Subject: Small indoor FPV quadcopter

Hello,

We sell to pilots who fly acrobatics indoors, in living rooms, garages and halls, while watching the craft's own video in goggles. We want a ducted FPV quadcopter of the 65 mm class (motor diagonal), ready to fly except for its battery. We plan on 60,000 a year.

It must weigh no more than 20 g without the cell and stay within 95 mm square in plan, so that it passes our race gates. It flies on one lithium cell of 3.8 V, 260 to 300 mAh, 11 x 6 mm in section and 8 g, through a BT2.0 plug. We want 4 minutes of mixed flying at a mean 14 W, and full thrust of at least three times the take-off weight.

It will hit walls and furniture daily. It must survive a 2 m fall onto a hard floor, and its propellers must be guarded at the sides. Pilots set the camera's upward tilt between 25 and 50 degrees; a small screwdriver is fine.

Owners swap parts, so keep to the usual interfaces: 31 mm press-on propellers for 1.0 mm shafts, motors held by three M1.4 screws on a 6.6 mm circle, and boards on a 25.5 mm square hole pattern. Camera lens heads are 9 to 10 mm across. Control is ExpressLRS at 2.4 GHz. Video is analog at 5.8 GHz, selectable from 25 mW, where the law demands it, to 400 mW.

Factory cost should stay under 45 dollars. Our maker has lathes, mills, grinding, presses, sheet-metal and wire work, headers, die casting, plastic and rubber moulding, printing, plating and anodising, coil winding and a circuit-board line. Standard small parts come from the usual catalogue suppliers.

Regards,
Product manager

The designer's answer:

**What 20 g and one cell leave**

With its 8 g cell the craft may weigh 28 g. My budget is frame 2.7, canopy 0.7, camera with leads 1.5, motors 6.0, propellers 0.7, main board 2.9, receiver 0.5, and antenna, plug, leads and small parts 2.3: 17.3 g dry, 25.3 g flying.

- Hover: 25.3 / 4 = 6.3 g of lift per rotor.
- Full throttle: a 31 mm propeller lifts an estimated 25 g at 50,000 rpm, so 25 x (54 / 50)² = 29 g at the 54,000 rpm worked out below.
- Cell in a full climb: 0.008 kg x 9.81 x 4 x 29 / 25.3 = 0.36 N; I take 0.4 N.
- Fall: 0.0253 x 9.81 x 2 = 0.5 J, mostly into the frame.

**The choices that decide the layout**

| Question | Chosen | Rejected, and why |
|---|---|---|
| Propeller guard | Rings 3.5 mm high on struts | Tubes down to the motor seats add 9.4 mm of wall: 104 x 0.85 x 9.4 mm x 4 is 3.0 g in PP. Even with shorter struts that uses up the 20 g |
| Frame plastic | PP | Polycarbonate is a third denser: 0.9 g more for the same shape |
| Drive | Brushless outrunner, direct | Brushes would have to pass 3.5 A at 54,000 rpm, and wear |
| Bearings | Plain sintered bushings | A 1 x 3 mm ball bearing is wider than the 2.8 mm tube inside the stator, and eight a craft work against the cost aim |
| Camera tilt | The canopy bends | A hinged bracket adds pieces, mass and assembly time |
| Main board | Three supports, front corner cut off | A fourth corner adds about 0.3 g and blocks the camera leads' way down |

**Rings on springy struts**

The frame is one moulding. Motors stand at 23 mm either way from the centre, a 65 mm diagonal. Each ring has a 32.4 mm bore, which leaves 0.7 mm round the blade tips, and flares into a bell mouth. Six struts leave each three-lobed seat in pairs and curve up to the ring. A strut is about 1 mm wide and 1.4 mm deep. Full thrust puts 0.29 / 6 = 0.048 N on it; over 9.9 mm that bends it to about 1.5 MPa. Crashes govern, so a tough plastic matters more than a strong one.

The cell slides into a slot of 11.6 x 6.3 mm under the board. Pads leave 5.6 mm between the straps, so a 6 mm cell springs them 0.4 mm apart and is gripped. Guards on the outer side of the motor screws are the feet; the screw heads stay 0.1 mm off the floor.

**Turning a propeller at 54,000 rpm**

The motor has nine teeth, twelve magnets, 23,000 rpm/V and 0.3 ohm. That gives 0.415 mN m/A.

| | Needed per rotor | Available |
|---|---|---|
| Hover, about 25,000 rpm | 1.2 x 6.3 / 25 = 0.30 mN m | 0.59 mN m lasting, at 1.5 A |
| Full throttle, 54,000 rpm | 1.4 mN m | 1.4 mN m peak, at 3.5 A |

At 3.4 V and 3.5 A the speed is (3.4 - 3.5 x 0.3) x 23,000 = 54,000 rpm, where the propeller absorbs all the torque. No reducer is needed.

The shaft runs in two bushings with 0.02 mm of clearance. A clip and washer under the base take the lift. End play is 0.2 mm; tolerances may take up to 0.19 mm of it. Magnets clear the stator by 0.13 mm, so cap and ring are each bored and turned in one chucking, and each bell is balanced.

**A canopy that is also the tilt bracket**

A clear PP arch holds the camera in a split collar and stands on four posts. Its tail is a thin strap with four holes. Moving the rear screw, with the soft antenna held aside for the driver, sets 25, 30, 40 or 50 degrees. I estimate 1.2 % strain at 40 degrees and 2.4 % at 50, a third more at notches.

Moulding it flat and bending it would save slides in the mould. But a 1 mm skin bent to a 5.4 mm radius is strained by 0.5 / 5.4 = 9 %, so it is moulded arched.

**Power, boards and leads**

One board carries processor, gyro, four motor controllers and the 25 to 400 mW video transmitter. It floats on silicone grommets between frame and canopy. The receiver sits on foam tape on top.

Four motors at 3.5 A and 1 A for the converter make 15 A, the plug's peak rating. The processor therefore limits throttle; a full cell would otherwise drive 20 A.

A motor bears only 1.5 A for long. It then turns at 54,000 x √(0.59 / 1.4) = 35,000 rpm and needs 35,000 / 23,000 + 1.5 x 0.3 = 1.97 V. The controllers step the cell's 3.8 V down to that, so the cell gives only 4 x 1.5 x 1.97 / 3.8 + 1 = 4.1 A, which is also under the plug's lasting 9 A. Once the draw has stayed above 4 A for a time set by test, the processor eases throttle to that. Each rotor then lifts about 29 x 0.59 / 1.4 = 12 g, 1.9 times the craft's weight in all, so long climbs are weaker.

A 15 A chip fuse sits on the board beside the positive lead's hole. Without it, a short in the board or a motor after a crash could set the cell on fire.

Battery leads are 22 AWG and run under the tail tab to the plug. Three leads from each motor pass under the ring to the board. Camera leads loop round the board's front edge into a keyed plug. The antenna's coax plugs in on top.

**Making 60,000 a year**

| Piece | Material | Process | What it asks of the shape |
|---|---|---|---|
| Frame | PP | Injection moulding | Draft; cradle straps staggered so that two mould halves free them |
| Canopy | PP | Injection moulding with slides | Foot holes in the line of draw |
| Motor base, bell cap | Aluminium 6061-T6 | Turned, milled, anodised; base also tapped | Close diameters in one chucking |
| Stator lamination | Electrical steel M270-35A | Stamped, locked in the die | Pegs in the yoke |
| Motor shaft | Stainless steel 420 | Headed, hardened, ground | Collar small enough to upset |
| Rotor ring | Mild steel S235 | Turned from tube, nickel plated | Plain bore |
| Grommet | Silicone | Rubber moulding | A flange that strips out |
| Main board | FR4 | Etched, reflowed | Parts on both faces |

The cost aim picks the header for the shaft: turned from 1.6 mm bar, 61 % of the section would become chips along most of its length.

Propellers, bushings, magnets, washers, clips, screws, camera, receiver, antenna, fuse and connectors are bought. Whether coil winding keeps up with 4 x 60,000 = 240,000 motors a year isn't shown; its cycle time has to be worked out.

**Building and mending**

1. Build the motors and screw them to the frame from below.
2. Solder receiver and battery leads to the board on the bench, lower it over three posts, and solder the motor leads.
3. Clamp the camera in the canopy and fit the four canopy screws. A 2 mm driver only just passes the lens to the front one.
4. Plug in the camera through the empty cradle, then fit the antenna.
5. Press on the propellers last.

A motor is replaced with the canopy off, by three screws and three solder joints.

**Check against the brief**

| Target | Verdict |
|---|---|
| 65 mm class, 95 mm square | Met: 65 mm; 2 x (23 + 17.95) = 81.9 mm, with plug and antenna inside that |
| 20 g dry | Met: 17.3 g |
| 4 minutes at 14 W | To be tested: 14 / 3.8 x 4 / 60 = 0.246 Ah, which nearly empties a 260 mAh cell; if it falls short, I must ask the buyer to require 300 mAh |
| Thrust three times weight | To be tested: 4 x 29 / 25.3 = 4.6 estimated, for seconds; 1.9 for long |
| 2 m fall, daily knocks | To be tested |
| Side guards | Met: blade tips turn 11.7 to 13.1 mm up, inside rings from 11.5 to 15 mm; the propellers stay open from above |
| Tilt 25 to 50 degrees | To be tested; four fixed steps, and the canopy takes some set if left at 50. If that spoils the lower tilts, it must be moulded steeper than its present 30 |
| Cell, plug, propeller and motor interfaces | Met: 11.6 x 6.3 mm slot for 11 x 6 mm, BT2.0, 31 mm propellers on 1.0 mm shafts, three M1.4 screws on 6.6 mm |
| Lens heads of 9 to 10 mm | Met at 10 mm; 9 mm to be tested, as it takes up 3.14 x 1 = 3.1 mm of the collar's 3.8 mm slit |
| 25.5 mm board pattern | Met: four posts, of which my board uses three; with a four-cornered board the camera leads need another way down |
| Radio control and video power | To be tested, with emissions |
| 45 dollars | Not costed; bushings, headed shaft, one-piece frame and bending canopy serve it, but piece prices and assembly time must be added up before tooling |

Weak spots: the plug has no margin at full throttle, and there is no main switch. The throttle limit must come down before release; 4.6 times the weight leaves room for that. The plug and the battery leads lie ahead of the fuse, so a short in them could still set the cell on fire. This stays open: the leads need a tough sleeve, which isn't in the model yet, or the buyer's cell a fuse of its own. The board has no heat sink and relies on the rotors' air, so full throttle may last only seconds and running near it for longer could overheat the board.

Before release, tests with repeated bursts must set how long full throttle may last, and show that board and motors bear a draw of 4 A for long. Others must prove the fuse's type: it has to bear full throttle, and yet open on a short before the cell overheats.

design.py (build123d, millimetres) builds the pieces and their assembly, and ends with product, the parts list, where each made piece names the folder of its shop programs. Its other words: bodies: what moves as one, the first standing still; joins: how the copies of a body hold; joints: a tree, each at 0 in the pose drawn; holds_by: the pair that keeps a setting, or hand, or load; cables: drawn only; order: each copy with the way it comes from, and how far; show: about six seconds of the product at work; flexes: a piece that bends as the hinge; in_place: wound, tied or threaded where it sits; carries: the load of its use; yearly: how many are made in a year; spec: the ratings, loads, sizes and flows of such a product; drives: what moves each axis; tools: tool points with their payload; balances: it walks, flies, swims or balances; tolerances: datums, sizes and fits that matter, by piece. Part 1 of 2:

FILE: design.py
"""Ducted 1S FPV quadcopter, 65 mm. x is right, y forward, z up."""

from math import cos, radians, sin, sqrt, tan

from build123d import *


UP = (Align.CENTER, Align.CENTER, Align.MIN)

# ---------------------------------------------------------------- frame
MOTOR_XY = 23
POST_XY = 25.5 / sqrt(2)  # 25.5 mm whoop board pattern, turned 45 degrees
DRAFT = 0.7
RING_TOP, RING_BOTTOM = 15, 11.5
RING_BORE_R, RING_WALL = 16.2, 0.85
LIP_R, LIP_WIDTH, LIP_LAND = 17.95, 0.7, 0.4
SEAT_BOTTOM, SEAT_TOP = 0.7, 2.1
SEAT_WAIST_R, SEAT_HOLE = 3.4, 4
BOLT_R = 6.6 / 2  # whoop motor pattern: 3 x M1.4 on a 6.6 circle
BOLT_HOLE = 1.6  # ISO 273 medium, for every 1.4 screw
LOBE_ANGLE = 55  # first lobe of the front right seat
STRUT_WIDTH, STRUT_ROOT_R, STRUT_SPREAD = 1.1, 4.2, 30
STRUT_STUB, STRUT_BEND_R, STRUT_BEND, STRUT_RISE = 2.7, 9.5, 84, 4.2
LUG_R, LUG_WALL, LUG_HEIGHT, LUG_ARC = 1.5, 0.75, 0.6, 110
BRIDGE_WIDTH, BRIDGE_BOW, WEB_TOP = 0.95, 0.6, RING_TOP - 0.1
SIDE_BRIDGE_X, FRONT_BRIDGE_Y = 23.6, 25.5
BRIDGE_HALF, BRIDGE_BLEND_R = 6.4, 2
TAB_ROOT_Y, TAB_TIP_Y, TAB_SLOPE, TAB_WALL = -25.2, -30.8, 20, 1
PAD_R, PAD_BOTTOM, PAD_TOP = 3, 10.4, 11.4
BAR_WIDTH, BAR_BOTTOM, BAR_FLAT, BAR_REACH = 1.05, 9.7, 3.7, 6.7
POST_D, POST_TOP, POST_PILOT = 2.9, 15.2, 1.1
SLOT_WIDTH, SLOT_HEIGHT, SLOT_FLOOR = 11.6, 6.3, 1.8  # takes a 1S stick cell of 11 x 6
STRAP, RAIL_WALL, RAIL_LEAN = 1, 1.1, 1
GRIP_WIDTH, GRIP_RISE, GRIP_RAMP = 4, 0.35, 30  # a pad on each strap; the straps spring 0.4 apart on the cell
LOWER_STRAP_Y, UPPER_STRAP_Y = (3, 5.8), (6.6, 8.6)
RAIL_KNEE_Y, RAIL_END = 12.2, (8.3, 14.5)
# Side of the cradle from its middle to the knee: (y, z) of the lower and of the upper edge
RAIL_LOWER = [(0, 0.7), (6.1, 0.7), (8.6, 7.6), (RAIL_KNEE_Y, 10.4)]
RAIL_UPPER = [(0, 3.3), (2.9, 3.3), (4.8, 9.2), (8.8, 9.2), (RAIL_KNEE_Y, 12)]

# ---------------------------------------------------------------- motor, 0702; heights from its seat
SHAFT_D, SHAFT_BOTTOM, SHAFT_TOP = 1, -1.4, 12.7
SHAFT_COLLAR_D, SHAFT_COLLAR_T, KNURL_D, KNURL_LENGTH = 1.6, 0.4, 1.08, 1.2  # the cap is pressed over the knurl onto the collar
FLANGE_T, FLANGE_LOBE_R, FLANGE_WAIST_R, FLANGE_BLEND_R = 1.4, 1.3, 2.4, 2.2
MOTOR_THREAD, MOTOR_PITCH = 1.4, 0.3
TAB_SEAT_D, NECK_D, TUBE_D, TUBE_BORE, TUBE_TOP, LEAD_IN = 4.4, 3.6, 2.8, 2, 5.6, 0.1
BUSH_PRESS, BUSH_LENGTH, BUSH_BORE = 0.01, 1.5, 1.02  # porous and full of oil; a sizing pin presses it in
BUSH_FLANGE_D, BUSH_FLANGE_T = 2.6, 0.25
WASHER_D, WASHER_BORE, WASHER_T = 2.2, 1.05, 0.25  # one under the collar, and one over the clip that takes the lift
END_PLAY = 0.2
CLIP_D, CLIP_T, GROOVE_D, GROOVE_WIDTH = 2.25, 0.2, 0.8, 0.25  # DIN 6799 size 0.8
CLIP_Z = -BUSH_FLANGE_T - END_PLAY - WASHER_T - CLIP_T
SHAFT_COLLAR_Z = TUBE_TOP + BUSH_FLANGE_T + WASHER_T
STATOR_D, STATOR_Z, STATOR_BORE, YOKE_D = 7, 3.2, 2.85, 3.9
SHEET_T, SHEETS = 0.2, 10  # thin, as the iron works at up to 5.4 kHz
PEG_D, PEG_PRESS, PEG_HEIGHT, PEG_R = 0.35, 0.01, 0.1, 1.75  # three half-sheared pegs lock each sheet into the next
TEETH, TOOTH_WIDTH, SHOE_T, SLOT_MOUTH = 9, 0.7, 0.4, 0.5
INSULATION_T, COIL_BUILD, WIRE_END_D, WIRE_END_R = 0.06, 0.55, 0.3, 2.5
BELL_D, BELL_BORE, BELL_BOTTOM, BELL_TOP = 9.2, 8.5, 2.3, 6.4
POLES, MAGNET_T, MAGNET_WIDTH, MAGNET_HEIGHT, GLUE_LINE = 12, 0.6, 1.6, 2.2, 0.02
MAGNET_TOP, NOTCH_DEPTH, NOTCH_WIDTH = 5.3, 0.5, MAGNET_WIDTH + 0.05  # a notch in the cap's spigot spaces each magnet
CAP_SPIGOT_Z, CAP_PRESS, CAP_RECESS_D, CAP_CEILING = MAGNET_TOP - NOTCH_DEPTH, 0.02, 7.5, SHAFT_COLLAR_Z + SHAFT_COLLAR_T
CAP_RIM_TOP, CAP_CROWN_D, CAP_CROWN_Z, CAP_BOSS_D, CAP_TOP = 7, 4.4, 7.6, 3, 8.2
CAP_CHAMFER, WINDOW_R, WINDOW_WIDTH, WINDOW_ARC, EYE_D = 0.25, 2.9, 1.5, 40, 1.3
TAB_Z, TAB_T, TAB_RING_D = 1.7, 0.4, 5
SLEEVE_FROM, SLEEVE_STEP, SLEEVE_END, SLEEVE_T = 4.9, 6.6, 7.9, 1.3
LEAD_PITCH = 0.9

# ---------------------------------------------------------------- propeller, 31 mm; heights from the hub's foot
PROP_R, HUB_D, HUB_HEIGHT, HUB_DRAFT = 15.5, 4.4, 4.9, 1
PROP_BORE = SHAFT_D - 0.01
BLADES, BLADE_EDGE, BLADE_CAMBER = 3, 0.25, 0.05
# x along the blade; y and z of the trailing edge; y and z of the leading edge; thickness
BLADE_ROWS = [
    (1.0, -0.8, 1.6, 1.2, 4.2, 0.9),
    (3.0, -1.3, 1.5, 2.6, 4.4, 0.7),
    (5.3, -2.0, 1.4, 3.7, 4.3, 0.6),
    (7.5, -2.7, 1.4, 3.9, 4.1, 0.55),
    (9.6, -3.5, 1.4, 3.3, 3.8, 0.5),
    (11.6, -4.2, 1.5, 2.1, 3.4, 0.45),
    (13.6, -4.8, 1.5, 0.6, 3.0, 0.4),
    (15.8, -5.4, 1.6, -1.1, 2.6, 0.35),
]

# ---------------------------------------------------------------- camera and canopy
TILT, TILT_RANGE, TILT_AXIS = 30, (25, 50), (11.2, 19.4)
LENS_Y, LENS_Z = 14.6, 31.7
# Origin on the lens's face, z along the line of sight, y toward the top of the view; the canopy's mould opens along this y
SIGHT = Plane((0, LENS_Y, LENS_Z), x_dir=(-1, 0, 0), z_dir=(0, cos(radians(TILT)), sin(radians(TILT))))
LENS_D, LENS_LENGTH, LENS_THREAD, LENS_PITCH, LENS_THREAD_END = 10, 7.8, 7, 0.35, 10.8
HOLDER_SIDE, HOLDER_FROM, SENSOR_AT = 8.4, 8.2, 12.3
CAMERA_BOARD_W, CAMERA_BOARD_H, CAMERA_BOARD_T = 11.6, 13, 0.8
SKIN, STRAP_T, RIB, LEG_RIB = 1, 0.7, 0.4, 0.2  # the tongue and the tail's foot are the thinner straps
CROWN = tan(radians(0.6))  # the skin's inner face falls away from the middle, as draft for the side slides
PLATE_AT, PLATE_TOP, PLATE_BOTTOM = 6.9, 4.5, -3.5
FOOT_Z, FOOT_R = POST_TOP + SKIN / 2, 2.1
COLLAR_WALL, COLLAR_END, COLLAR_LAND, HOOD_AHEAD, COLLAR_DRAFT = 0.9, 7.1, 5, 1.4, 0.6
SLIT, CLAMP_AT, CLAMP_DROP, CLAMP_LUG_R = 3.8, 4.3, 6.8, 1.4  # the slit closes on lenses of 9 to 10
CLAMP_HEAD_SIDE, CLAMP_THREAD_SIDE = 3, 4.7  # the right lug holds two diameters of thread
# Half the opening under the collar, which frees its two jaws: x, and height in the view
EYE = [(4.5, -1.2), (7, -2.8), (5.7, -6.6), (5.6, -9), (0, -9)]
# The tongue hangs on a yoke between the legs, where their curl has this slope
YOKE_SLOPE, YOKE = -20, [(8, -7.5), (7, -9.7), (FOOT_R, -11.6)]
TONGUE_SLOPE, TONGUE_BEND_R = 58, 4.6
# From the plate over the arch to the kink: a length, or (radius, degrees turned); then a ramp down to the foot
ARCH_MOVES, KINK_R, RAMP, RAMP_BEND_R = [(5.4, 100), (12, 37), 7.6], 2, 33, 15
TAIL_END, TAIL_TAPER = -23, 12
# The camera's tilt with the rear screw in each hole of the tail, and how far along the tail that hole lies ahead of the post.
# The strap curves so gently that it lies flat under the screw at each; the canopy is strained by 1.2 % at 40 degrees and by 2.4 % at 50, a third more at notches
TAIL_HOLES = {25: -2.6, 30: 0, 40: 3.9, 50: 8.1}
# The tail's half width at stations y
TAIL_ROWS = [(7.2, 7), (4.8, 6.3), (0, 5.2), (-4, 4.4), (-9, 3.5), (-16, 2.9), (-20.3, 2.7)]
# Half the width between its raised edges, at depths behind the lens's face
TROUGH_ROWS = [(5, 6.3), (7, 5.4), (10.5, 4.3), (15, 3.7), (22, 3.1), (30, 2.6)]
TAIL_WINDOW, WINDOW_RIM = [(4.8, 2.3), (-2.6, 1.4)], 0.8
# The leg round its curl: slope of the skin's normal, inner and outer x
LEG_ROWS = [(30, 3.6, 9.3), (15, 3.6, 10.3), (0, 3.6, 11.4), (-15, 3.9, 12.5), (-30, 5.2, 13.5), (-45, 8, 14.6), (-60, 10.1, 15.6), (-75, 11.4, 16.7), (-90, 12.4, 17.7)]
LEG_BEVEL, FOOT_BEVEL, LEG_RIM, LEG_SLOT = 0.45, 0.6, 0.7, 1.1
LEG_SLOTS = [(15.6, 3.8, FOOT_Z, 3.6, 50), (12, 8.8, 17.2, 4, 48)]  # x, y, z, length, angle
ANTENNA_Y, ANTENNA_Z, ANTENNA_RISE = -3.1, 27.8, 30
ANTENNA = Plane((0, ANTENNA_Y, ANTENNA_Z), x_dir=(1, 0, 0), z_dir=(0, -cos(radians(ANTENNA_RISE)), sin(radians(ANTENNA_RISE))))
ANTENNA_D, ANTENNA_NECK_D, ANTENNA_WIRE_D = 4.9, 3, 0.7
ANTENNA_HOLE, ANTENNA_BOSS_AT = ANTENNA_D - 0.3, 2.3  # squeezes the sleeve
ANTENNA_BODY, ANTENNA_SLEEVE, ANTENNA_LENGTH, ANTENNA_NOSE = 12.7, 17.8, 26.7, 0.6

# ---------------------------------------------------------------- boards and fittings
BOARD_T, BOARD_FRONT, BOARD_EAR_R, BOARD_HOLE = 1, 6, 2.7, 3.6
GROMMET_D, GROMMET_BORE = 4.5, 2.7
GROMMET_SQUEEZE = 0.2  # at each end, between the post's pad and the canopy's foot
GROMMET_HEIGHT = POST_TOP - PAD_TOP + 2 * GROMMET_SQUEEZE
BOARD_Z = (PAD_TOP + POST_TOP - BOARD_T) / 2
BOARD_TOP = BOARD_Z + BOARD_T
BOARD_SHOULDER_X, BOARD_WAIST = 13.3, [(12.6, -6.4), (6.9, -11.1)]
PROCESSOR_XY, PROCESSOR_SIDE, PROCESSOR_T = (0, 1), 7, 0.6
FUSE_XY, FUSE_SIZE = (-4.2, -8.2), (3.2, 1.6, 0.6)  # beside the positive battery lead's hole
TAPE_T = 1
RECEIVER_XY, RECEIVER_W, RECEIVER_L, RECEIVER_T, RECEIVER_CHIP_T = (-0.6, -0.2), 11, 10, 0.8, 0.8
RECEIVER_CHIP, CHIP_ANTENNA, SHRINK_T = 5, (3, 8, 1), 0.15
COAX_XY, COAX_ANGLE = (12.4, 0.1), 135
PLUG_Y, PLUG_Z, PLUG_W, PLUG_L, PLUG_H = -38.6, 1.2, 7.3, 4, 7
NOSE_W, NOSE_H, NOSE_L, PLUG_LEAD_X, PLUG_LEAD_Z = 5.6, 3.2, 7.4, 1, 5.5
SCREW_D, SCREW_HEAD_D, SCREW_HEAD_H = 1.4, 2.6, 0.6
SCREW_FLANGE_D, SCREW_FLANGE_T = 3.6, 0.25
MOTOR_SCREW_L, CANOPY_SCREW_L, CLAMP_SCREW_L = 3, 4, 8
# JST SUR, three poles, under the board's front edge
SUR_XY, SUR_PITCH, SUR_SOCKET, SUR_PLUG, SUR_DEPTH = (-4.25, 5.2), 0.8, (4.6, 2.4, 1.75), (3, 3, 1.25), 1.8
CAMERA_LEAD_D, TIE_AT = 0.65, (6.2, -4.75, -13.1)  # the tie's place in the camera's view
# Where wires meet the main board; the motor holes are mirrored into the four quarters
MOTOR_HOLES = [(13.2, 5), (10.75, 5), (8.3, 5)]
LEAD_WAYS = [(16.4, 8), (14.8, 9), (13.1, 9.7)]  # where the leads pass under the ring
BATTERY_HOLES = [(-7.2, -8.7), (-5.1, -10.9)]
RECEIVER_HOLES = [(6.3, 5 - 1.25 * k) for k in range(4)]
RECEIVER_PADS_Y = (3.2, 1.3, -1.2, -3.4)


def polar(r, angle):
    return r * cos(radians(angle)), r * sin(radians(angle))


def both_sides(half):
    """A closed outline from its half on the positive side of the first coordinate."""
    return [*half, *((-u, v) for u, v in reversed(half) if u)]


def turned(profile):
    """A section for revolving about z, from (radius, height) corners."""
    with BuildSketch(Plane.XZ, mode=Mode.PRIVATE) as section:
        with BuildLine():
            Polyline(*profile, close=True)
        make_face()
    return section.sketch


# ================================================================ frame
def make_strut():
    """One strut, from its root in the seat along +x: it bends up and runs up the outside of the ring."""
    with BuildPart() as strut:
        with BuildLine(Plane.XZ) as path:
            bend = JernArc((STRUT_STUB, SEAT_TOP), (1, 0), STRUT_BEND_R, STRUT_BEND)
            PolarLine(bend @ 1, STRUT_RISE, STRUT_BEND)
        with BuildSketch(Plane.YZ.offset(STRUT_STUB)) as section:
            Polygon(*both_sides([(STRUT_WIDTH / 2 - 0.12, SEAT_BOTTOM), (STRUT_WIDTH / 2, SEAT_TOP)]), align=None)
            fillet(section.vertices(), 0.2)
        sweep(path=path.wire())
    return strut.part


def ring_mouth():
    """The room inside a ring, out to the middle of its wall."""
    return Solid.revolve(turned([(0, RING_BOTTOM), (RING_BORE_R + 0.4, RING_BOTTOM), (RING_BORE_R + 0.6, RING_BOTTOM + 1.7), (LIP_R - 0.3, RING_TOP), (0, RING_TOP)]).face(), 360, Axis.Z)


def make_duct():
    """The front right ring with its struts and motor seat, about the motor's axis."""
    with BuildPart() as duct:
        strut = make_strut()
        with PolarLocations(STRUT_ROOT_R, 3, LOBE_ANGLE):
            add([Rot(Z=side * STRUT_SPREAD) * strut for side in (1, -1)])
        add(Pos(Z=0.15) * ring_mouth(), mode=Mode.SUBTRACT)
        # Three-lobed seat; a pair of struts leaves each lobe
        with BuildSketch(Plane.XY.offset(SEAT_BOTTOM)):
            half = STRUT_WIDTH / 2 + 0.03
            stub = [Vector(STRUT_ROOT_R, 0) + Vector(p).rotate(Axis.Z, STRUT_SPREAD) for p in ((1.7, half), (STRUT_STUB, half), (STRUT_STUB, -half))]
            crotch = Vector(STRUT_ROOT_R + half / sin(radians(STRUT_SPREAD)), 0)
            lobe = [*(Vector(p.X, -p.Y) for p in stub), crotch, *reversed(stub), Vector(polar(SEAT_WAIST_R, 60))]
            radii = [1.5, 0, 0, 0.8, 0, 0, 1.5, 6]
            with BuildLine():
                FilletPolyline(*[p.rotate(Axis.Z, LOBE_ANGLE + 120 * k) for k in range(3) for p in lobe], radius=radii * 3, close=True)
            make_face()
        extrude(amount=SEAT_TOP - SEAT_BOTTOM)
        # Ring with a bell mouth
        with BuildSketch(Plane.XZ):
            with BuildLine():
                Polyline((RING_BORE_R, RING_BOTTOM + 0.7), (RING_BORE_R, RING_BOTTOM), (RING_BORE_R + RING_WALL, RING_BOTTOM))
                RadiusArc((RING_BORE_R + RING_WALL, RING_BOTTOM), (LIP_R, RING_TOP - LIP_LAND), 6)
                Polyline((LIP_R, RING_TOP - LIP_LAND), (LIP_R, RING_TOP), (LIP_R - LIP_WIDTH, RING_TOP))
                RadiusArc((LIP_R - LIP_WIDTH, RING_TOP), (RING_BORE_R, RING_BOTTOM + 0.7), -5)
            make_face()
        revolve(axis=Axis.Z)
        # Lugs centre the motor; guards under them shield the screw heads and are the feet
        with BuildSketch(mode=Mode.PRIVATE) as lug:
            Circle(LUG_R + LUG_WALL)
            Circle(LUG_R, mode=Mode.SUBTRACT)
            Polygon((0, 0), polar(6, -LUG_ARC / 2), polar(6, LUG_ARC / 2), align=None, mode=Mode.INTERSECT)
        with BuildSketch():
            with PolarLocations(BOLT_R, 3, LOBE_ANGLE):
                add(lug.sketch)
        extrude(amount=SEAT_TOP + LUG_HEIGHT)
        Hole(SEAT_HOLE / 2)
        with PolarLocations(BOLT_R, 3, LOBE_ANGLE):
            Hole(BOLT_HOLE / 2)
    return duct.part


def make_web(outline, width):
    """A drafted upright web in the x-z plane."""
    with BuildPart() as web:
        with BuildSketch(Plane.XZ):
            Polygon(*outline, align=None)
        extrude(amount=width, both=True)
        with BuildSketch(Plane.XY.offset(RING_TOP)):
            Rectangle(2 * MOTOR_XY, width)
        extrude(amount=-RING_TOP, taper=DRAFT, mode=Mode.INTERSECT)
    return web.part


def make_post():
    """The front post on its pad and cross bar."""
    bar = make_web(both_sides([(BAR_FLAT, BAR_BOTTOM), (BAR_REACH, RING_BOTTOM + 0.2), (BAR_REACH, WEB_TOP), (BAR_REACH - 0.9, WEB_TOP), (BAR_FLAT, PAD_TOP)]), BAR_WIDTH)
    with BuildPart() as post:
        add(Pos(Y=POST_XY) * bar)
        with Locations((0, POST_XY, PAD_BOTTOM)):
            Cylinder(PAD_R, PAD_TOP - PAD_BOTTOM, align=UP)
        with Locations((0, POST_XY, BAR_BOTTOM)):
            Cylinder(POST_D / 2, PAD_TOP - BAR_BOTTOM, align=UP)
        with BuildSketch(Plane.XY.offset(PAD_TOP)):
            with Locations((0, POST_XY)):
                Circle(POST_D / 2)
        extrude(amount=POST_TOP - PAD_TOP, taper=DRAFT)
        with BuildSketch(Plane.XY.offset(POST_TOP)):
            with Locations((0, POST_XY)):
                Circle(POST_PILOT / 2)
        extrude(amount=BAR_BOTTOM - POST_TOP, taper=0.55, mode=Mode.SUBTRACT)
    return post.part


def make_cradle():
    """Two leaning sides, hung from the rings, with staggered straps that grip the cell from below and above."""
    side_plane = Plane((SLOT_WIDTH / 2, 0, SLOT_FLOOR), x_dir=(0, 1, 0), z_dir=(cos(radians(RAIL_LEAN)), 0, -sin(radians(RAIL_LEAN))))
    middle = SLOT_WIDTH / 2 + RAIL_WALL / 2
    with BuildPart() as cradle:
        with BuildSketch(side_plane) as side:
            half = [*RAIL_LOWER[1:], *reversed(RAIL_UPPER[1:])]
            Polygon(*both_sides([(y, z - SLOT_FLOOR) for y, z in half]), align=None)
            fillet([v for v in side.vertices() if abs(v.X) < 3], 1)
        extrude(amount=RAIL_WALL)
        # Short rails from the knees to the rings
        knee = Vector(middle + 0.1, RAIL_KNEE_Y - 0.35)
        way = Vector(RAIL_END) - knee
        rail = make_web([(0, RAIL_LOWER[-1][1] - 0.1), (way.length, RING_BOTTOM + 0.2), (way.length, WEB_TOP), (way.length - 1.1, WEB_TOP), (0, RAIL_UPPER[-1][1] - 0.4)], BAR_WIDTH)
        rail = Plane(knee, x_dir=way, z_dir=(0, 0, 1)) * rail
        add([rail, rail.mirror(Plane.XZ)])
        mirror(about=Plane.YZ)
        for (y0, y1), z, inward in ((LOWER_STRAP_Y, SLOT_FLOOR, 1), (UPPER_STRAP_Y, SLOT_FLOOR + SLOT_HEIGHT, -1)):
            for width, amount, taper in ((2 * middle, -STRAP, 0), (GRIP_WIDTH, GRIP_RISE, 90 - GRIP_RAMP)):
                with BuildSketch(Plane((0, 0, z), x_dir=(1, 0, 0), z_dir=(0, 0, inward))):
                    with GridLocations(0, y0 + y1, 1, 2):
                        Rectangle(width, y1 - y0)
                extrude(amount=amount, taper=taper)
    return cradle.part


TAB_PLANE = Plane((0, TAB_ROOT_Y, RING_TOP - 0.2), x_dir=(1, 0, 0), z_dir=(0, -sin(radians(TAB_SLOPE)), cos(radians(TAB_SLOPE))))


def make_bridge(y):
    """A bowed bridge between the two front rings, blended into both."""
    with BuildPart() as bridge:
        with BuildSketch(Plane.XY.offset(WEB_TOP)) as plan:
            with BuildLine(mode=Mode.PRIVATE) as bow:
                SagittaArc((-BRIDGE_HALF, y), (BRIDGE_HALF, y), BRIDGE_BOW)
            SlotArc(bow.wire(), BRIDGE_WIDTH)
            with Locations((0, MOTOR_XY)):
                with PolarLocations(MOTOR_XY, 2):
                    Circle(RING_BORE_R + RING_WALL - 0.2)
            with Locations((0, y)):
                Rectangle(2 * BRIDGE_HALF + 2, 5.4, mode=Mode.INTERSECT)
            fillet([v for v in plan.vertices() if abs(v.Y - y) < 1 and abs(v.X) < BRIDGE_HALF + 0.5], BRIDGE_BLEND_R)
        extrude(amount=RING_BOTTOM + 0.1 - WEB_TOP)
        draft(bridge.faces().filter_by(GeomType.CYLINDER), Plane.XY.offset(WEB_TOP), -DRAFT)
    return bridge.part


def make_webs():
    """All that joins the rings."""
    with BuildPart() as webs:
        # Bowed bridges at the front and the sides, a cranked one at the rear
        side = make_bridge(SIDE_BRIDGE_X)
        add([make_bridge(FRONT_BRIDGE_Y), Rot(Z=90) * side, Rot(Z=-90) * side])
        with BuildSketch(Plane.XY.offset(WEB_TOP)):
            Polygon(*both_sides([(3.9, TAB_ROOT_Y - BRIDGE_WIDTH), (6.8, TAB_ROOT_Y + 0.9), (6.3, TAB_ROOT_Y + 1.7), (3.6, TAB_ROOT_Y)]), align=None)
        extrude(amount=RING_BOTTOM + 0.1 - WEB_TOP, taper=DRAFT)
        # Pointed tail tab, which keeps the battery lead down
        with BuildSketch(TAB_PLANE) as tab:
            Polygon((-4.6, -0.3), (0, (TAB_TIP_Y - TAB_ROOT_Y) / cos(radians(TAB_SLOPE))), (4.6, -0.3), align=None)
            fillet(tab.vertices().sort_by(Axis.Y)[0], 1.6)
        extrude(amount=-TAB_WALL)
        post = make_post()
        add([make_cradle(), *(Rot(Z=90 * k) * post for k in range(4))])
        with GridLocations(2 * MOTOR_XY, 2 * MOTOR_XY, 2, 2):
            add(ring_mouth(), mode=Mode.SUBTRACT)
    return webs.part


def make_frame():
    duct = Pos(MOTOR_XY, MOTOR_XY) * make_duct()
    with BuildPart() as frame:
        add([make_webs(), duct, duct.mirror(Plane.YZ), duct.mirror(Plane.XZ), Rot(Z=180) * duct])
    return frame.part


# ================================================================ propellers
def blade_point(row, along, above):
    """A point of a blade section: along the chord from the trailing edge (0 to 1), above its camber line."""
    x, y0, z0, y1, z1, _ = row
    camber = 4 * BLADE_CAMBER * (y1 - y0) * along * (1 - along)
    return Vector(x, y0 + (y1 - y0) * along, z0 + (z1 - z0) * along + camber + above)


def blade_section(row):
    with BuildLine(mode=Mode.PRIVATE) as section:
        for side in (1, -1):
            Spline(blade_point(row, 0, side * BLADE_EDGE / 2), blade_point(row, 0.5, side * row[5] / 2), blade_point(row, 1, side * BLADE_EDGE / 2))
        for end in (0, 1):
            Line(blade_point(row, end, BLADE_EDGE / 2), blade_point(row, end, -BLADE_EDGE / 2))
    return Face(section.wire())


def make_propeller_ccw():
    with BuildPart() as propeller:
        blade = loft([blade_section(row) for row in BLADE_ROWS], mode=Mode.PRIVATE)
        with PolarLocations(0, BLADES):
            add(blade)
        Cylinder(PROP_R, HUB_HEIGHT + 1, align=UP, mode=Mode.INTERSECT)
        with BuildSketch():
            Circle(HUB_D / 2)
        extrude(amount=HUB_HEIGHT, taper=HUB_DRAFT)
        # Tight on a 1.0 mm motor shaft, with a lead-in
        revolve(turned([(0, 0), (PROP_BORE / 2 + 0.3, 0), (PROP_BORE / 2, 0.3), (PROP_BORE / 2, HUB_HEIGHT), (0, HUB_HEIGHT)]), Axis.Z, mode=Mode.SUBTRACT)
    return propeller.part


def make_propeller_cw():
    with BuildPart() as propeller:
        add(make_propeller_ccw().mirror(Plane.XZ))
    return propeller.part


# ================================================================ motor; its leads leave along +x
def base_outline():
    with BuildSketch(mode=Mode.PRIVATE) as outline:
        Circle(FLANGE_WAIST_R)
        with PolarLocations(BOLT_R / 2, 3, 60):
            SlotCenterToCenter(BOLT_R, 2 * FLANGE_LOBE_R)
        fillet([v for v in outline.vertices() if abs(Vector(v).length - FLANGE_WAIST_R) < 0.01 and v.Y and abs(v.Y) > 0.01], FLANGE_BLEND_R)
    return outline.sketch


def make_motor_base():
    with BuildPart() as base:
        extrude(base_outline(), FLANGE_T)
        Cylinder(TAB_SEAT_D / 2, TAB_Z, align=UP)
        Cylinder(NECK_D / 2, STATOR_Z, align=UP)
        Cylinder(TUBE_D / 2, TUBE_TOP, align=UP)
        Hole(TUBE_BORE / 2)
        chamfer(base.edges().group_by(Axis.Z)[-1], LEAD_IN)
        chamfer(base.edges().filter_by(GeomType.CIRCLE).group_by(Axis.Z)[0].sort_by(SortBy.RADIUS)[0], LEAD_IN)
        with PolarLocations(BOLT_R, 3, 60):
            Hole(MOTOR_THREAD / 2)
    return base.part


def make_bushing():
    """Flange below z = 0, shank above."""
    with BuildPart() as bushing:
        Cylinder((TUBE_BORE + BUSH_PRESS) / 2, BUSH_LENGTH, align=UP)
        chamfer(bushing.edges().group_by(Axis.Z)[-1], 0.15)
        with Locations((0, 0, -BUSH_FLANGE_T)):
            Cylinder(BUSH_FLANGE_D / 2, BUSH_FLANGE_T, align=UP)
        Hole(BUSH_BORE / 2)
    return bushing.part


def stator_slot():
    """One slot of the stator, lying along +x."""
    with BuildSketch(mode=Mode.PRIVATE) as slot:
        Circle(STATOR_D / 2 - SHOE_T)
        Circle(YOKE_D / 2, mode=Mode.SUBTRACT)
        apex = TOOTH_WIDTH / 2 / sin(radians(180 / TEETH))
        with Locations((apex, 0)):
            Polygon((0, 0), polar(STATOR_D, -180 / TEETH), polar(STATOR_D, 180 / TEETH), align=None, mode=Mode.INTERSECT)
        fillet(slot.vertices(), 0.2)
        with Locations((STATOR_D / 2 - SHOE_T / 2, 0)):
            Rectangle(1.5 * SHOE_T, SLOT_MOUTH)
    return slot.sketch


def stator_section():
    with BuildSketch(mode=Mode.PRIVATE) as section:
        Circle(STATOR_D / 2)
        Circle(STATOR_BORE / 2, mode=Mode.SUBTRACT)
        with PolarLocations(0, TEETH, 180 / TEETH):
            add(stator_slot(), mode=Mode.SUBTRACT)
    return section.sketch


def make_lamination():
    with BuildPart() as lamination:
        extrude(stator_section(), SHEET_T)
        with PolarLocations(PEG_R, 3):
            Cylinder((PEG_D + PEG_PRESS) / 2, SHEET_T + PEG_HEIGHT, align=UP)
            Cylinder(PEG_D / 2, PEG_HEIGHT, align=UP, mode=Mode.SUBTRACT)
    return lamination.part


def make_insulation():
    """Epoxy fused on the whole stack: it lines the slots and covers the teeth. Bore and rim are masked."""
    with BuildPart() as coat:
        with BuildSketch(Plane.XY.offset(STATOR_Z - INSULATION_T)):
            Circle(STATOR_D / 2 - SHOE_T / 2)
            Circle(YOKE_D / 2 - INSULATION_T / 4, mode=Mode.SUBTRACT)
            with PolarLocations(0, TEETH, 180 / TEETH):
                add(offset(stator_slot(), -INSULATION_T, mode=Mode.PRIVATE), mode=Mode.SUBTRACT)
        extrude(amount=SHEETS * SHEET_T + 2 * INSULATION_T)
        extrude(Pos(Z=STATOR_Z) * stator_section(), SHEETS * SHEET_T, mode=Mode.SUBTRACT)
    return coat.part


def make_winding():
    """Nine coils round the teeth, their links under the stack and three ends down into the lead tab."""
    stack = SHEETS * SHEET_T
    with BuildPart(mode=Mode.PRIVATE) as coil:
        for r, width in ((YOKE_D / 2 + 0.2, 1.45), (STATOR_D / 2 - SHOE_T - 0.25, 1.95)):
            with BuildSketch(Plane.YZ.offset(r)):
                with Locations((0, STATOR_Z + stack / 2)):
                    RectangleRounded(width, stack + 2 * COIL_BUILD, COIL_BUILD)
        loft()
        with Locations((STATOR_D / 4, 0, STATOR_Z + stack / 2)):
            Box(STATOR_D / 2, TOOTH_WIDTH + 2 * INSULATION_T, stack + 2 * INSULATION_T, mode=Mode.SUBTRACT)
    with BuildPart() as winding:
        with PolarLocations(0, TEETH):
            add(coil.part)
        link_z = STATOR_Z - COIL_BUILD - 0.2
        revolve(turned([(2.3, link_z), (2.7, link_z), (2.7, link_z + 0.35), (2.3, link_z + 0.35)]), Axis.Z)
        with Locations((0, 0, TAB_Z)):
            with PolarLocations(WIRE_END_R, 3, -30, 90):
                Cylinder(WIRE_END_D / 2, link_z - TAB_Z + 0.1, align=UP)
    return winding.part


def make_lead_tab():
    """A small laminate ring whose tab takes the three leads inside a shrink sleeve."""
    with BuildPart() as tab:
        with BuildSketch(Plane.XY.offset(TAB_Z)):
            Circle(TAB_RING_D / 2)
            Rectangle(SLEEVE_STEP - 0.5, 3.6, align=(Align.MIN, Align.CENTER))
            Circle(NECK_D / 2 + GLUE_LINE, mode=Mode.SUBTRACT)
            with PolarLocations(WIRE_END_R, 3, -30, 90):
                Circle(WIRE_END_D / 2 + 0.025, mode=Mode.SUBTRACT)
        extrude(amount=TAB_T)
        for x, width in ((SLEEVE_FROM, 4.4), (SLEEVE_STEP, 4.4), (SLEEVE_STEP + 0.5, 3.2), (SLEEVE_END, 3.3)):
            with BuildSketch(Plane.YZ.offset(x)):
                with Locations((0, TAB_Z + TAB_T / 2)):
                    RectangleRounded(width, SLEEVE_T, 0.5)
        loft(ruled=True)
    return tab.part


def make_shaft():
    with BuildPart() as shaft:
        with Locations((0, 0, SHAFT_BOTTOM)):
            Cylinder(SHAFT_D / 2, SHAFT_TOP - SHAFT_BOTTOM, align=UP)
        chamfer(shaft.edges().filter_by(GeomType.CIRCLE), 0.12)
        with Locations((0, 0, SHAFT_COLLAR_Z)):
            Cylinder(SHAFT_COLLAR_D / 2, SHAFT_COLLAR_T, align=UP)
            Cylinder(KNURL_D / 2, SHAFT_COLLAR_T + KNURL_LENGTH, align=UP)
        top = CLIP_Z + GROOVE_WIDTH
        revolve(turned([(GROOVE_D / 2, CLIP_Z), (SHAFT_D, CLIP_Z), (SHAFT_D, top), (GROOVE_D / 2, top)]), Axis.Z, mode=Mode.SUBTRACT)
    return shaft.part


def make_bell_cap():
    spigot_r = (BELL_BORE + CAP_PRESS) / 2
    with BuildPart() as cap:
        revolve(turned([
            (SHAFT_D / 2, CAP_CEILING + LEAD_IN), (SHAFT_D / 2 + LEAD_IN, CAP_CEILING), (CAP_RECESS_D / 2, CAP_CEILING), (CAP_RECESS_D / 2, CAP_SPIGOT_Z),
            (spigot_r - LEAD_IN, CAP_SPIGOT_Z), (spigot_r, CAP_SPIGOT_Z + LEAD_IN), (spigot_r, BELL_TOP), (BELL_D / 2, BELL_TOP), (BELL_D / 2, CAP_RIM_TOP - CAP_CHAMFER),
            (BELL_D / 2 - CAP_CHAMFER, CAP_RIM_TOP), (CAP_RECESS_D / 2, CAP_RIM_TOP), (CAP_CROWN_D / 2, CAP_CROWN_Z), (CAP_BOSS_D / 2, CAP_CROWN_Z),
            (CAP_BOSS_D / 2, CAP_TOP), (SHAFT_D / 2, CAP_TOP)]), Axis.Z)
        with Locations((0, 0, CAP_SPIGOT_Z)):
            with PolarLocations(spigot_r, POLES):
                Box(2, NOTCH_WIDTH, NOTCH_DEPTH, align=UP, mode=Mode.SUBTRACT)
        # Three wide cooling windows, and an eye in each spoke
        with BuildSketch():
            with BuildLine(mode=Mode.PRIVATE) as arc:
                CenterArc((0, 0), WINDOW_R, -WINDOW_ARC / 2, WINDOW_ARC)
            for k in range(3):
                SlotArc(arc.wire(), WINDOW_WIDTH, rotation=120 * k)
            with PolarLocations(WINDOW_R, 3, 60):
                Circle(EYE_D / 2)
        extrude(amount=CAP_TOP, mode=Mode.SUBTRACT)
    return cap.part


def make_rotor_ring():
    with BuildPart() as ring:
        with Locations((0, 0, BELL_BOTTOM)):
            Cylinder(BELL_D / 2, BELL_TOP - BELL_BOTTOM, align=UP)
        Hole(BELL_BORE / 2, depth=BELL_D)
    return ring.part


def make_magnet():
    outer = BELL_BORE / 2 - GLUE_LINE
    with BuildPart() as magnet:
        with BuildSketch(Plane.XY.offset(MAGNET_TOP)):
            Circle(outer)
            Circle(outer - MAGNET_T, mode=Mode.SUBTRACT)
            Rectangle(BELL_D, MAGNET_WIDTH, align=(Align.MIN, Align.CENTER), mode=Mode.INTERSECT)
        extrude(amount=-MAGNET_HEIGHT)
    return magnet.part


def make_thrust_washer():
    with BuildPart() as washer:
        Cylinder(WASHER_D / 2, WASHER_T, align=UP)
        Hole(WASHER_BORE / 2)
    return washer.part


def make_clip():
    with BuildPart() as clip:
        with BuildSketch():
            Circle(CLIP_D / 2)
            Circle(GROOVE_D / 2, mode=Mode.SUBTRACT)
            Polygon((0, -0.2), (CLIP_D, -0.9), (CLIP_D, 0.9), (0, 0.2), align=None, mode=Mode.SUBTRACT)
        extrude(amount=CLIP_T)
    return clip.part


# ================================================================ canopy
def course(start, heading, moves):
    """Stations (y, z, heading) of a centre line. A move is a length, or (radius, degrees turned)."""
    stations = [(*start, heading)]
    for move in moves:
        y, z, a = stations[-1]
        if isinstance(move, tuple):
            radius, turn = move
            for part in (0.5, 1):
                dy, dz = polar(2 * radius * sin(radians(abs(turn) * part / 2)), a + turn * part / 2)
                stations.append((y + dy, z + dz, a + turn * part))
        else:
            stations += [(y + polar(move * part, a)[0], z + polar(move * part, a)[1], a) for part in (0.5, 1)]
    return stations


def beside(stations, offset):
    """Edges that run at an offset to the right of a course, in the y-z plane's own coordinates."""
    points = [Vector(y, z) + Vector(polar(offset, a - 90)) for y, z, a in stations]
    return [Edge.make_line(points[k], points[k + 2]) if stations[k][2] == stations[k + 2][2] else Edge.make_three_point_arc(*points[k:k + 3])
            for k in range(0, len(points) - 1, 2)]


def band(stations, inner, outer, half_width, crown=0):
    """A bent strip across x between two offsets from a course; its inner face may be crowned."""
    def section(x):
        a, b = beside(stations, inner + crown * abs(x)), beside(stations, outer)
        return Plane.YZ.offset(x) * Wire([*a, Edge.make_line(a[-1] @ 1, b[-1] @ 1), *b, Edge.make_line(b[0] @ 0, a[0] @ 0)])

    if crown:
        return Solid.make_loft([section(x) for x in (-half_width, 0, half_width)], ruled=True)
    return Solid.extrude(Face(section(-half_width)), (2 * half_width, 0, 0))


def on_plate(height):
    """(y, z) in the middle of the skin behind the collar."""
    point = SIGHT.from_local_coords((0, height, -PLATE_AT))
    return point.Y, point.Z


CURL_R = (on_plate(PLATE_BOTTOM)[1] - FOOT_Z) / (1 + sin(radians(TILT)))
CURL_Y, CURL_Z = on_plate(PLATE_BOTTOM)[0] - CURL_R * cos(radians(TILT)), FOOT_Z + CURL_R
LEG_COURSE = course((-FOOT_R - 1, FOOT_Z), 0, [CURL_Y + FOOT_R + 1, (CURL_R, 90 + TILT)])
PLATE_COURSE = course(on_plate(PLATE_BOTTOM), 90 + TILT, [PLATE_TOP - PLATE_BOTTOM])


def down_to_foot(start, heading, moves, slope, radius, turn, end_y):
    """A course that goes on down a slope and bends level at the height of the feet."""
    drop = course(start, heading, moves)[-1][1] - FOOT_Z - radius * (1 - cos(radians(slope)))
    moves = [*moves, drop / sin(radians(slope)), (radius, turn * slope)]
    return course(start, heading, [*moves, abs(end_y - course(start, heading, moves)[-1][0])])


def on_curl(slope):
    """A plane on the middle of the legs' skin, its normal outward at that slope."""
    y, z = polar(1, slope)
    return Plane((0, CURL_Y + CURL_R * y, CURL_Z + CURL_R * z), x_dir=(1, 0, 0), z_dir=(0, y, z))


ARCH_COURSE = course(on_plate(PLATE_TOP), 90 + TILT, ARCH_MOVES)
TAIL_COURSE = down_to_foot(on_plate(PLATE_TOP), 90 + TILT, [*ARCH_MOVES, (KINK_R, 180 + RAMP - ARCH_COURSE[-1][2])], RAMP, RAMP_BEND_R, -1, TAIL_END - 1)
TONGUE_COURSE = down_to_foot(tuple(on_curl(YOKE_SLOPE).origin)[1:], -TONGUE_SLOPE, [], TONGUE_SLOPE, TONGUE_BEND_R, 1, POST_XY + FOOT_R + 1)
FEET = [(0, POST_XY), (POST_XY, 0), (0, -POST_XY), (-POST_XY, 0)]
SIDE_FOOT_T = SKIN + LEG_RIB
CLAMP = Plane(SIGHT.from_local_coords((0, -CLAMP_DROP, -CLAMP_AT)), x_dir=(0, 1, 0), z_dir=(-1, 0, 0))


def tail_plan():
    with BuildSketch(mode=Mode.PRIVATE) as plan:
        with BuildLine():
            edge = Spline(*[(half, y) for y, half in TAIL_ROWS])
            ThreePointArc(edge @ 1, (0, TAIL_END), (-(edge @ 1).X, (edge @ 1).Y))
            Line(edge @ 0, (-(edge @ 0).X, (edge @ 0).Y))
            mirror(edge, Plane.YZ)
        make_face()
    return plan.sketch


def make_tail():
    """A stiff arch with raised edges, a rimmed window and a boss for the antenna; from its kink on it is a thin strap."""
    (y0, w0), (y1, w1) = TAIL_WINDOW
    kink_y, kink_z, heading = ARCH_COURSE[-1]
    with BuildPart() as tail:
        add(band(ARCH_COURSE, STRAP_T - SKIN / 2 - 0.1, SKIN / 2 + RIB, LENS_D))
        with BuildSketch(Plane(SIGHT.origin, x_dir=(-1, 0, 0), z_dir=SIGHT.y_dir)):
            with BuildLine():
                edge = Spline(*[(half, depth) for depth, half in TROUGH_ROWS])
                mirror(edge, Plane.YZ)
                for end in (edge @ 0, edge @ 1):
                    Line(end, (-end.X, end.Y))
            make_face()
        trough = extrude(amount=LENS_Z, both=True, mode=Mode.PRIVATE)
        with BuildSketch() as rim:
            Polygon(*both_sides([(w1 + WINDOW_RIM, y1 - WINDOW_RIM), (w0 + WINDOW_RIM, y0 + WINDOW_RIM)]), align=None)
            fillet(rim.vertices(), 0.6 + WINDOW_RIM)
        add(trough - extrude(amount=2 * LENS_Z, mode=Mode.PRIVATE), mode=Mode.SUBTRACT)
        add(band(ARCH_COURSE, 0, SKIN / 2, LENS_D))
        boss = ANTENNA * Pos(Z=ANTENNA_BOSS_AT) * Cone(ANTENNA_D / 2 + 2.4, ANTENNA_D / 2 + 0.6, 3, mode=Mode.PRIVATE)
        add(boss & band(ARCH_COURSE, 0.05, SKIN / 2 + RIB + 0.15, LENS_D))
        split(bisect_by=Plane((0, kink_y, kink_z), z_dir=(0, *polar(1, heading + 90 + TAIL_TAPER))))
        add(band(TAIL_COURSE, -SKIN / 2, STRAP_T - SKIN / 2, LENS_D, CROWN))
        extrude(tail_plan(), 2 * LENS_Z, mode=Mode.INTERSECT)
        split(bisect_by=Plane((0, TAIL_END + 0.05, POST_TOP + STRAP_T), z_dir=SIGHT.z_dir))  # a flat for the gate
        # The window's ends open square to each other, along the lens and across it
        middle = Plane((0, (y0 + y1) / 2, TAIL_COURSE[1][1] - 1), x_dir=(1, 0, 0), z_dir=(0, *polar(1, TILT + 45)))
        for up in (-2, 3):
            with BuildSketch(middle.offset(up)) as opening:
                Polygon(*both_sides([(w1 + up / 10, -3.5 - up), (w0 + up / 10, 2.5 + up)]), align=None)
                fillet(opening.vertices(), 0.9)
        loft(ruled=True, mode=Mode.SUBTRACT)
        with Locations(ANTENNA):
            Cylinder(ANTENNA_HOLE / 2, ANTENNA_BODY, align=UP, mode=Mode.SUBTRACT)
    return tail.part


def leg_outline(inset):
    """What the right leg covers, so far inside its edges."""
    def section(at, inner, outer):
        inner, outer = inner + inset, outer - inset
        corners = [(inner - LEG_BEVEL, -1), (outer + LEG_BEVEL, -1), (outer - LEG_BEVEL, 1), (inner + LEG_BEVEL, 1)]
        return Face(Wire.make_polygon([at.from_local_coords((x, 0, out)) for x, out in corners]))

    with BuildPart(mode=Mode.PRIVATE) as outline:
        curl = [section(on_curl(slope), inner, outer) for slope, inner, outer in LEG_ROWS]
        ankle = section(Plane((0, 0, FOOT_Z), x_dir=(1, 0, 0), z_dir=(0, 0, -1)), POST_XY - FOOT_R + 0.1, POST_XY + FOOT_R - 0.1)
        loft(curl)
        loft([curl[-1], ankle])
    return outline.part


def make_leg():
    """The right leg: it curls down and back from the plate to its foot, with raised edges and two slots."""
    wide = POST_XY + 2 * FOOT_R
    with BuildPart() as leg:
        add(band(course(LEG_COURSE[0][:2], 0, [CURL_Y + FOOT_R + 1, (CURL_R, 42)]), -SKIN / 2 - LEG_RIB, 0, wide))
        add(leg_outline(LEG_RIM + 0.3), mode=Mode.SUBTRACT)
        with Locations((POST_XY, 0, FOOT_Z)):
            Cylinder(FOOT_R + 0.1, SIDE_FOOT_T - SKIN / 2, align=UP)
        add(band(LEG_COURSE, -SKIN / 2, SKIN / 2, wide, CROWN))
        foot = Pos(POST_XY, 0, FOOT_Z) * Cone(FOOT_R - FOOT_BEVEL, FOOT_R + FOOT_BEVEL, 2, mode=Mode.PRIVATE)
        add(leg_outline(0) + foot, mode=Mode.INTERSECT)
        for x, y, z, length, angle in LEG_SLOTS:
            with BuildSketch(Plane((x, y, z), x_dir=(1, 0, 0), z_dir=-SIGHT.y_dir)):
                SlotOverall(length, LEG_SLOT, rotation=angle)
            extrude(amount=1.5, both=True, mode=Mode.SUBTRACT)
    return leg.part


def make_tongue():
    """A curved strap from the yoke between the legs to the front post, with a flute along it."""
    top = SKIN / 2 - STRAP_T
    with BuildPart() as tongue:
        add(band(TONGUE_COURSE, top, SKIN / 2, LENS_D))
        with BuildSketch(SIGHT) as outline:
            Polygon(*both_sides([(FOOT_R, -20), *reversed(YOKE)]), align=None)
            fillet([v for v in outline.vertices() if abs(v.Y - YOKE[-1][1]) < 0.01], 1.5)
        extrude(amount=LENS_Z, both=True, mode=Mode.INTERSECT)
        with BuildSketch():
            Rectangle(2 * LENS_D, POST_XY, align=(Align.CENTER, Align.MIN))
            with Locations(FEET[0]):
                Circle(FOOT_R)
        extrude(amount=LENS_Z, mode=Mode.INTERSECT)
        with BuildSketch(SIGHT):
            with Locations((0, -12)):
                RectangleRounded(2 * (FOOT_R - LEG_RIM), 3.4, 0.9)
        add(extrude(amount=-LENS_Z, mode=Mode.PRIVATE) & band(TONGUE_COURSE, -SKIN, top + 0.1, LENS_D), mode=Mode.SUBTRACT)
    return tongue.part


def inside_of_arch(x):
    """The room that the legs, the plate and the arch enclose, in section at x."""
    offset = CROWN * abs(x) - SKIN / 2 + 0.015
    edges = [*beside(LEG_COURSE, offset), *beside(PLATE_COURSE, offset), *beside(ARCH_COURSE, offset)]
    return Plane.YZ.offset(x) * Wire([*edges, Edge.make_line(edges[-1] @ 1, edges[0] @ 0)])


def make_collar():
    """A hood above the lens, scalloped sides, and two lugs below."""
    back = COLLAR_END + 4
    with BuildPart() as collar:
        with BuildSketch(SIGHT.offset(-back)):
            Circle(LENS_D / 2 + COLLAR_WALL + 0.04)
        extrude(amount=back + HOOD_AHEAD + 1, taper=COLLAR_DRAFT)
        with BuildSketch(Plane(SIGHT.origin, x_dir=SIGHT.z_dir, z_dir=(1, 0, 0))):
            with BuildLine():
                rim = Spline((HOOD_AHEAD + 0.3, 6.2), (HOOD_AHEAD - 0.3, 4.8), (-1.5, 3.3), (-2.6, 0.6), (-2.1, -2.6), (-1, -4.6), (-1.5, -6.2))
                Polyline(rim @ 0, (4, 6.2), (4, -6.2), rim @ 1)
            make_face()
        extrude(amount=LENS_D, both=True, mode=Mode.SUBTRACT)
        # The lugs run back to the inside of the curl
        with BuildSketch(Plane(CLAMP.origin, x_dir=SIGHT.z_dir, z_dir=(1, 0, 0)).offset(-CLAMP_HEAD_SIDE)):
            Circle(CLAMP_LUG_R)
            Polygon((CLAMP_LUG_R, 0), (CLAMP_LUG_R, 3.4), (CLAMP_AT - back, 3.4), (CLAMP_AT - back, -CLAMP_LUG_R - 0.08), (0, -CLAMP_LUG_R), align=None)
        extrude(amount=CLAMP_HEAD_SIDE + CLAMP_THREAD_SIDE)
        add(Solid.make_loft([inside_of_arch(x) for x in (-LENS_D, 0, LENS_D)], ruled=True), mode=Mode.SUBTRACT)
    return collar.part


def on_tail(ahead):
    """A plane in the middle of the tail's strap, so far along it ahead of the rear post."""
    line = Wire(beside(TAIL_COURSE, (STRAP_T - SKIN) / 2))
    at = 1 - (-POST_XY - TAIL_COURSE[-1][0] + ahead) / line.length
    point, way = line @ at, line % at
    return Plane((0, point.X, point.Y), x_dir=(1, 0, 0), z_dir=(0, way.Y, -way.X))


# Each screw hole, in the middle of its foot, and that foot's thickness
CANOPY_HOLES = [(Plane((*FEET[0], POST_TOP + STRAP_T / 2)), STRAP_T), *((Plane((*FEET[k], POST_TOP + SIDE_FOOT_T / 2)), SIDE_FOOT_T) for k in (1, 3)),
                *((on_tail(ahead), STRAP_T) for ahead in TAIL_HOLES.values())]


def hole_pin(foot, thickness):
    """A screw hole is moulded in the line of draw, and is so long that the screw passes square to its foot."""
    askew = radians(foot.z_dir.get_angle(SIGHT.y_dir))
    with BuildPart(mode=Mode.PRIVATE) as pin:
        with BuildSketch(Plane(foot.origin, x_dir=(1, 0, 0), z_dir=SIGHT.y_dir)):
            RectangleRounded(BOLT_HOLE, BOLT_HOLE * cos(askew) + thickness * sin(askew), BOLT_HOLE / 2 - 0.1)
        extrude(amount=2 * SKIN, both=True)
    return pin.part

def make_canopy():
    with BuildPart() as canopy:
        # Plate behind the collar
        with BuildSketch(SIGHT.offset(-PLATE_AT)):
            with BuildLine():
                top, bottom = TAIL_ROWS[0][1] - 0.3, LEG_ROWS[0][2]
                edge = RadiusArc((top, PLATE_TOP), (bottom, PLATE_BOTTOM), -22)
                mirror(edge, Plane.YZ)
                Line((top, PLATE_TOP), (-top, PLATE_TOP))
                Line((bottom, PLATE_BOTTOM), (-bottom, PLATE_BOTTOM))
            make_face()
        extrude(amount=SKIN, both=True)
        add(band(PLATE_COURSE, -SKIN / 2, SKIN / 2, LENS_D, CROWN), mode=Mode.INTERSECT)
        leg = make_leg()
        add([make_tail(), make_tongue(), leg, leg.mirror(Plane.YZ)])
        with BuildSketch(SIGHT.offset(-PLATE_AT + SKIN)) as eye:
            Polygon(*both_sides(EYE), align=None)
            fillet(eye.vertices().filter_by_position(Axis.Y, -20, EYE[0][1] - 0.1), 1)
        extrude(amount=-5, mode=Mode.SUBTRACT)
        add(make_collar())
        # The bore grips on a straight land and opens toward the front
        flare = LENS_D / 2 + (COLLAR_LAND + 2) * sin(radians(COLLAR_DRAFT))
        bore = turned([(0, -COLLAR_END - 2), (LENS_D / 2, -COLLAR_END - 2), (LENS_D / 2, -COLLAR_LAND), (flare, 2), (0, 2)])
        add(SIGHT * revolve(bore, Axis.Z, mode=Mode.PRIVATE), mode=Mode.SUBTRACT)
        with BuildSketch(SIGHT.offset(-COLLAR_END - 4)):
            with Locations((0, -CLAMP_DROP + 0.6)):
                Rectangle(SLIT, 4.6)
        extrude(amount=COLLAR_END + 4, taper=-COLLAR_DRAFT, mode=Mode.SUBTRACT)
        with Locations(CLAMP):
            Cylinder(POST_PILOT / 2, 2 * CLAMP_THREAD_SIDE, mode=Mode.SUBTRACT)
            Cylinder(BOLT_HOLE / 2, CLAMP_THREAD_SIDE, align=UP, mode=Mode.SUBTRACT)
        add([hole_pin(*hole) for hole in CANOPY_HOLES], mode=Mode.SUBTRACT)
    return canopy.part


# ================================================================ camera; z along the line of sight
def make_lens():
    r = LENS_D / 2
    with BuildPart() as lens:
        revolve(turned([(0, -LENS_THREAD_END), (LENS_THREAD / 2, -LENS_THREAD_END), (LENS_THREAD / 2, -LENS_LENGTH), (r - 0.5, -LENS_LENGTH), (r, -LENS_LENGTH + 0.5),
                        (r, -0.25), (r - 0.25, 0), (3.9, 0), (3.7, -0.3), (3.2, -0.3), (3.2, -0.7), (0, -0.7)]), Axis.Z)  # M7 x 0.35 lens thread
    return lens.part


def make_lens_glass():
    with BuildPart() as glass:
        with BuildSketch(Plane.XZ):
            with BuildLine():
                Polyline((0, -0.05), (0, -0.7), (3.15, -0.7), (3.15, -0.45))
                TangentArc((0, -0.05), (3.15, -0.45), tangent=(1, 0))
            make_face()
        revolve(axis=Axis.Z)
    return glass.part


def make_lens_holder():
    with BuildPart() as holder:
        with BuildSketch(Plane.XY.offset(-SENSOR_AT)):
            RectangleRounded(HOLDER_SIDE, HOLDER_SIDE, 0.8)
            Circle(LENS_THREAD / 2, mode=Mode.SUBTRACT)  # M7 x 0.35 lens thread
        extrude(amount=SENSOR_AT - HOLDER_FROM)
    return holder.part


def make_camera_board():
    back = -SENSOR_AT - CAMERA_BOARD_T
    with BuildPart() as board:
        with BuildSketch(Plane.XY.offset(back)):
            RectangleRounded(CAMERA_BOARD_W, CAMERA_BOARD_H, 1)
        extrude(amount=CAMERA_BOARD_T)
        with Locations((0, 0, -SENSOR_AT)):
            Box(5.2, 4.2, 0.7, align=UP)  # 1/3 inch sensor
            with GridLocations(1.6, 10.8, 6, 2):
                Box(1, 0.5, 0.45, align=UP)
        with Locations((0.6, 2.4, back - 0.8)):
            Box(6, 6, 0.8, align=UP)
        with Locations((0.6, -3.4, back - 0.7)):
            with GridLocations(3.4, 0, 2, 1):
                Box(2.5, 2, 0.7, align=UP)
    return board.part


def make_lead_tie():
    """A thin tie round the foot of the camera's board, which holds the three leads to its left edge."""
    x, height, depth = TIE_AT
    with BuildPart() as tie:
        with BuildSketch(Plane.XZ.offset(-height)):
            with Locations((0, -SENSOR_AT - CAMERA_BOARD_T / 2)):
                board = Rectangle(CAMERA_BOARD_W, CAMERA_BOARD_T)
            with Locations((x, depth)):
                leads = RectangleRounded(2 * x - CAMERA_BOARD_W + 0.1, 3 * CAMERA_LEAD_D + 0.3, 0.3)
            offset(amount=0.2)
            add([board, leads], mode=Mode.SUBTRACT)
        extrude(amount=0.3, both=True)
    return tie.part


def make_camera_socket():
    """JST SM03B-SURS-TF. It hangs under z = 0, and its mouth is at y = 0."""
    width, length, height = SUR_SOCKET
    with BuildPart() as socket:
        Box(width, length, height, align=(Align.CENTER, Align.MAX, Align.MAX))
        with Locations((0, 0, -height / 2)):
            Box(SUR_PLUG[0], 2 * SUR_DEPTH, SUR_PLUG[2], mode=Mode.SUBTRACT)
        with Locations((0, -SUR_DEPTH / 2, -height / 2)):
            with GridLocations(SUR_PLUG[0], 0, 2, 1):
                Box(0.6, SUR_DEPTH, SUR_PLUG[2] / 2, align=UP, mode=Mode.SUBTRACT)
    return socket.part


def make_camera_plug():
    """JST 03SUR-32S, in its socket; the ribs at its sides go in one way only."""
    width, length, height = SUR_PLUG
    with BuildPart() as plug:
        with Locations((0, length / 2 - SUR_DEPTH, -SUR_SOCKET[2] / 2)):
            Box(width, length, height)
            Box(width + 0.6, length, height / 2, align=UP)
    return plug.part


def make_antenna():
    r, neck, wire = ANTENNA_D / 2, ANTENNA_NECK_D / 2, ANTENNA_WIRE_D / 2
    with BuildPart() as sleeve:
        revolve(turned([(0, 0), (neck, 0), (neck, ANTENNA_NOSE), (r, ANTENNA_NOSE + 0.7), (r, ANTENNA_BODY), (neck, ANTENNA_BODY + 1.8), (neck, ANTENNA_SLEEVE), (wire, ANTENNA_SLEEVE),
                        (wire, ANTENNA_BODY), (0, ANTENNA_BODY)]), Axis.Z)
        fillet([e for e in sleeve.edges().filter_by(GeomType.CIRCLE) if e.radius > 1 and ANTENNA_BODY - 0.1 < e.center().Z < ANTENNA_SLEEVE - 1], 2)
    return sleeve.part


def make_antenna_tip():
    with BuildPart() as tip:
        with Locations((0, 0, ANTENNA_BODY)):
            Cylinder(ANTENNA_WIRE_D / 2, ANTENNA_LENGTH - ANTENNA_BODY, align=UP)
    return tip.part


# ================================================================ boards and fittings
def board_outline():
    with BuildSketch(mode=Mode.PRIVATE) as outline:
        with BuildLine():
            ear = CenterArc(FEET[1], BOARD_EAR_R, -58, 116)
            tail = CenterArc(FEET[2], BOARD_EAR_R, -90, 60)
            half = [ear, tail, *Polyline(ear @ 1, (BOARD_SHOULDER_X, BOARD_FRONT), (0, BOARD_FRONT)).edges(), *Polyline(ear @ 0, *BOARD_WAIST, tail @ 1).edges()]
            mirror(half, Plane.YZ)
        make_face()
    return outline.sketch


def make_main_board():
    with BuildPart() as board:
        extrude(board_outline(), BOARD_T, dir=(0, 0, 1))
        with Locations(*FEET[1:]):
            Hole(BOARD_HOLE / 2)
    return board.part


def make_grommet():
    r, waist, height = GROMMET_D / 2, BOARD_HOLE / 2, GROMMET_HEIGHT
    low, high = (height - BOARD_T) / 2, (height + BOARD_T) / 2
    with BuildPart() as grommet:
        revolve(turned([(GROMMET_BORE / 2, 0), (r, 0), (r, low), (waist, low), (waist, high), (r, high), (r, height), (GROMMET_BORE / 2, height)]), Axis.Z)
        fillet([e for e in grommet.edges().filter_by(GeomType.CIRCLE) if e.radius > waist + 0.1 and not low - 0.1 < e.center().Z < high + 0.1], 0.5)
    return grommet.part


def make_processor():
    with BuildPart() as chip:
        Box(PROCESSOR_SIDE, PROCESSOR_SIDE, PROCESSOR_T, align=UP)
    return chip.part


def make_fuse():
    with BuildPart() as fuse:
        Box(*FUSE_SIZE, align=UP)
    return fuse.part


def make_foam_tape():
    with BuildPart() as tape:
        Box(PROCESSOR_SIDE, PROCESSOR_SIDE, TAPE_T, align=UP)
    return tape.part
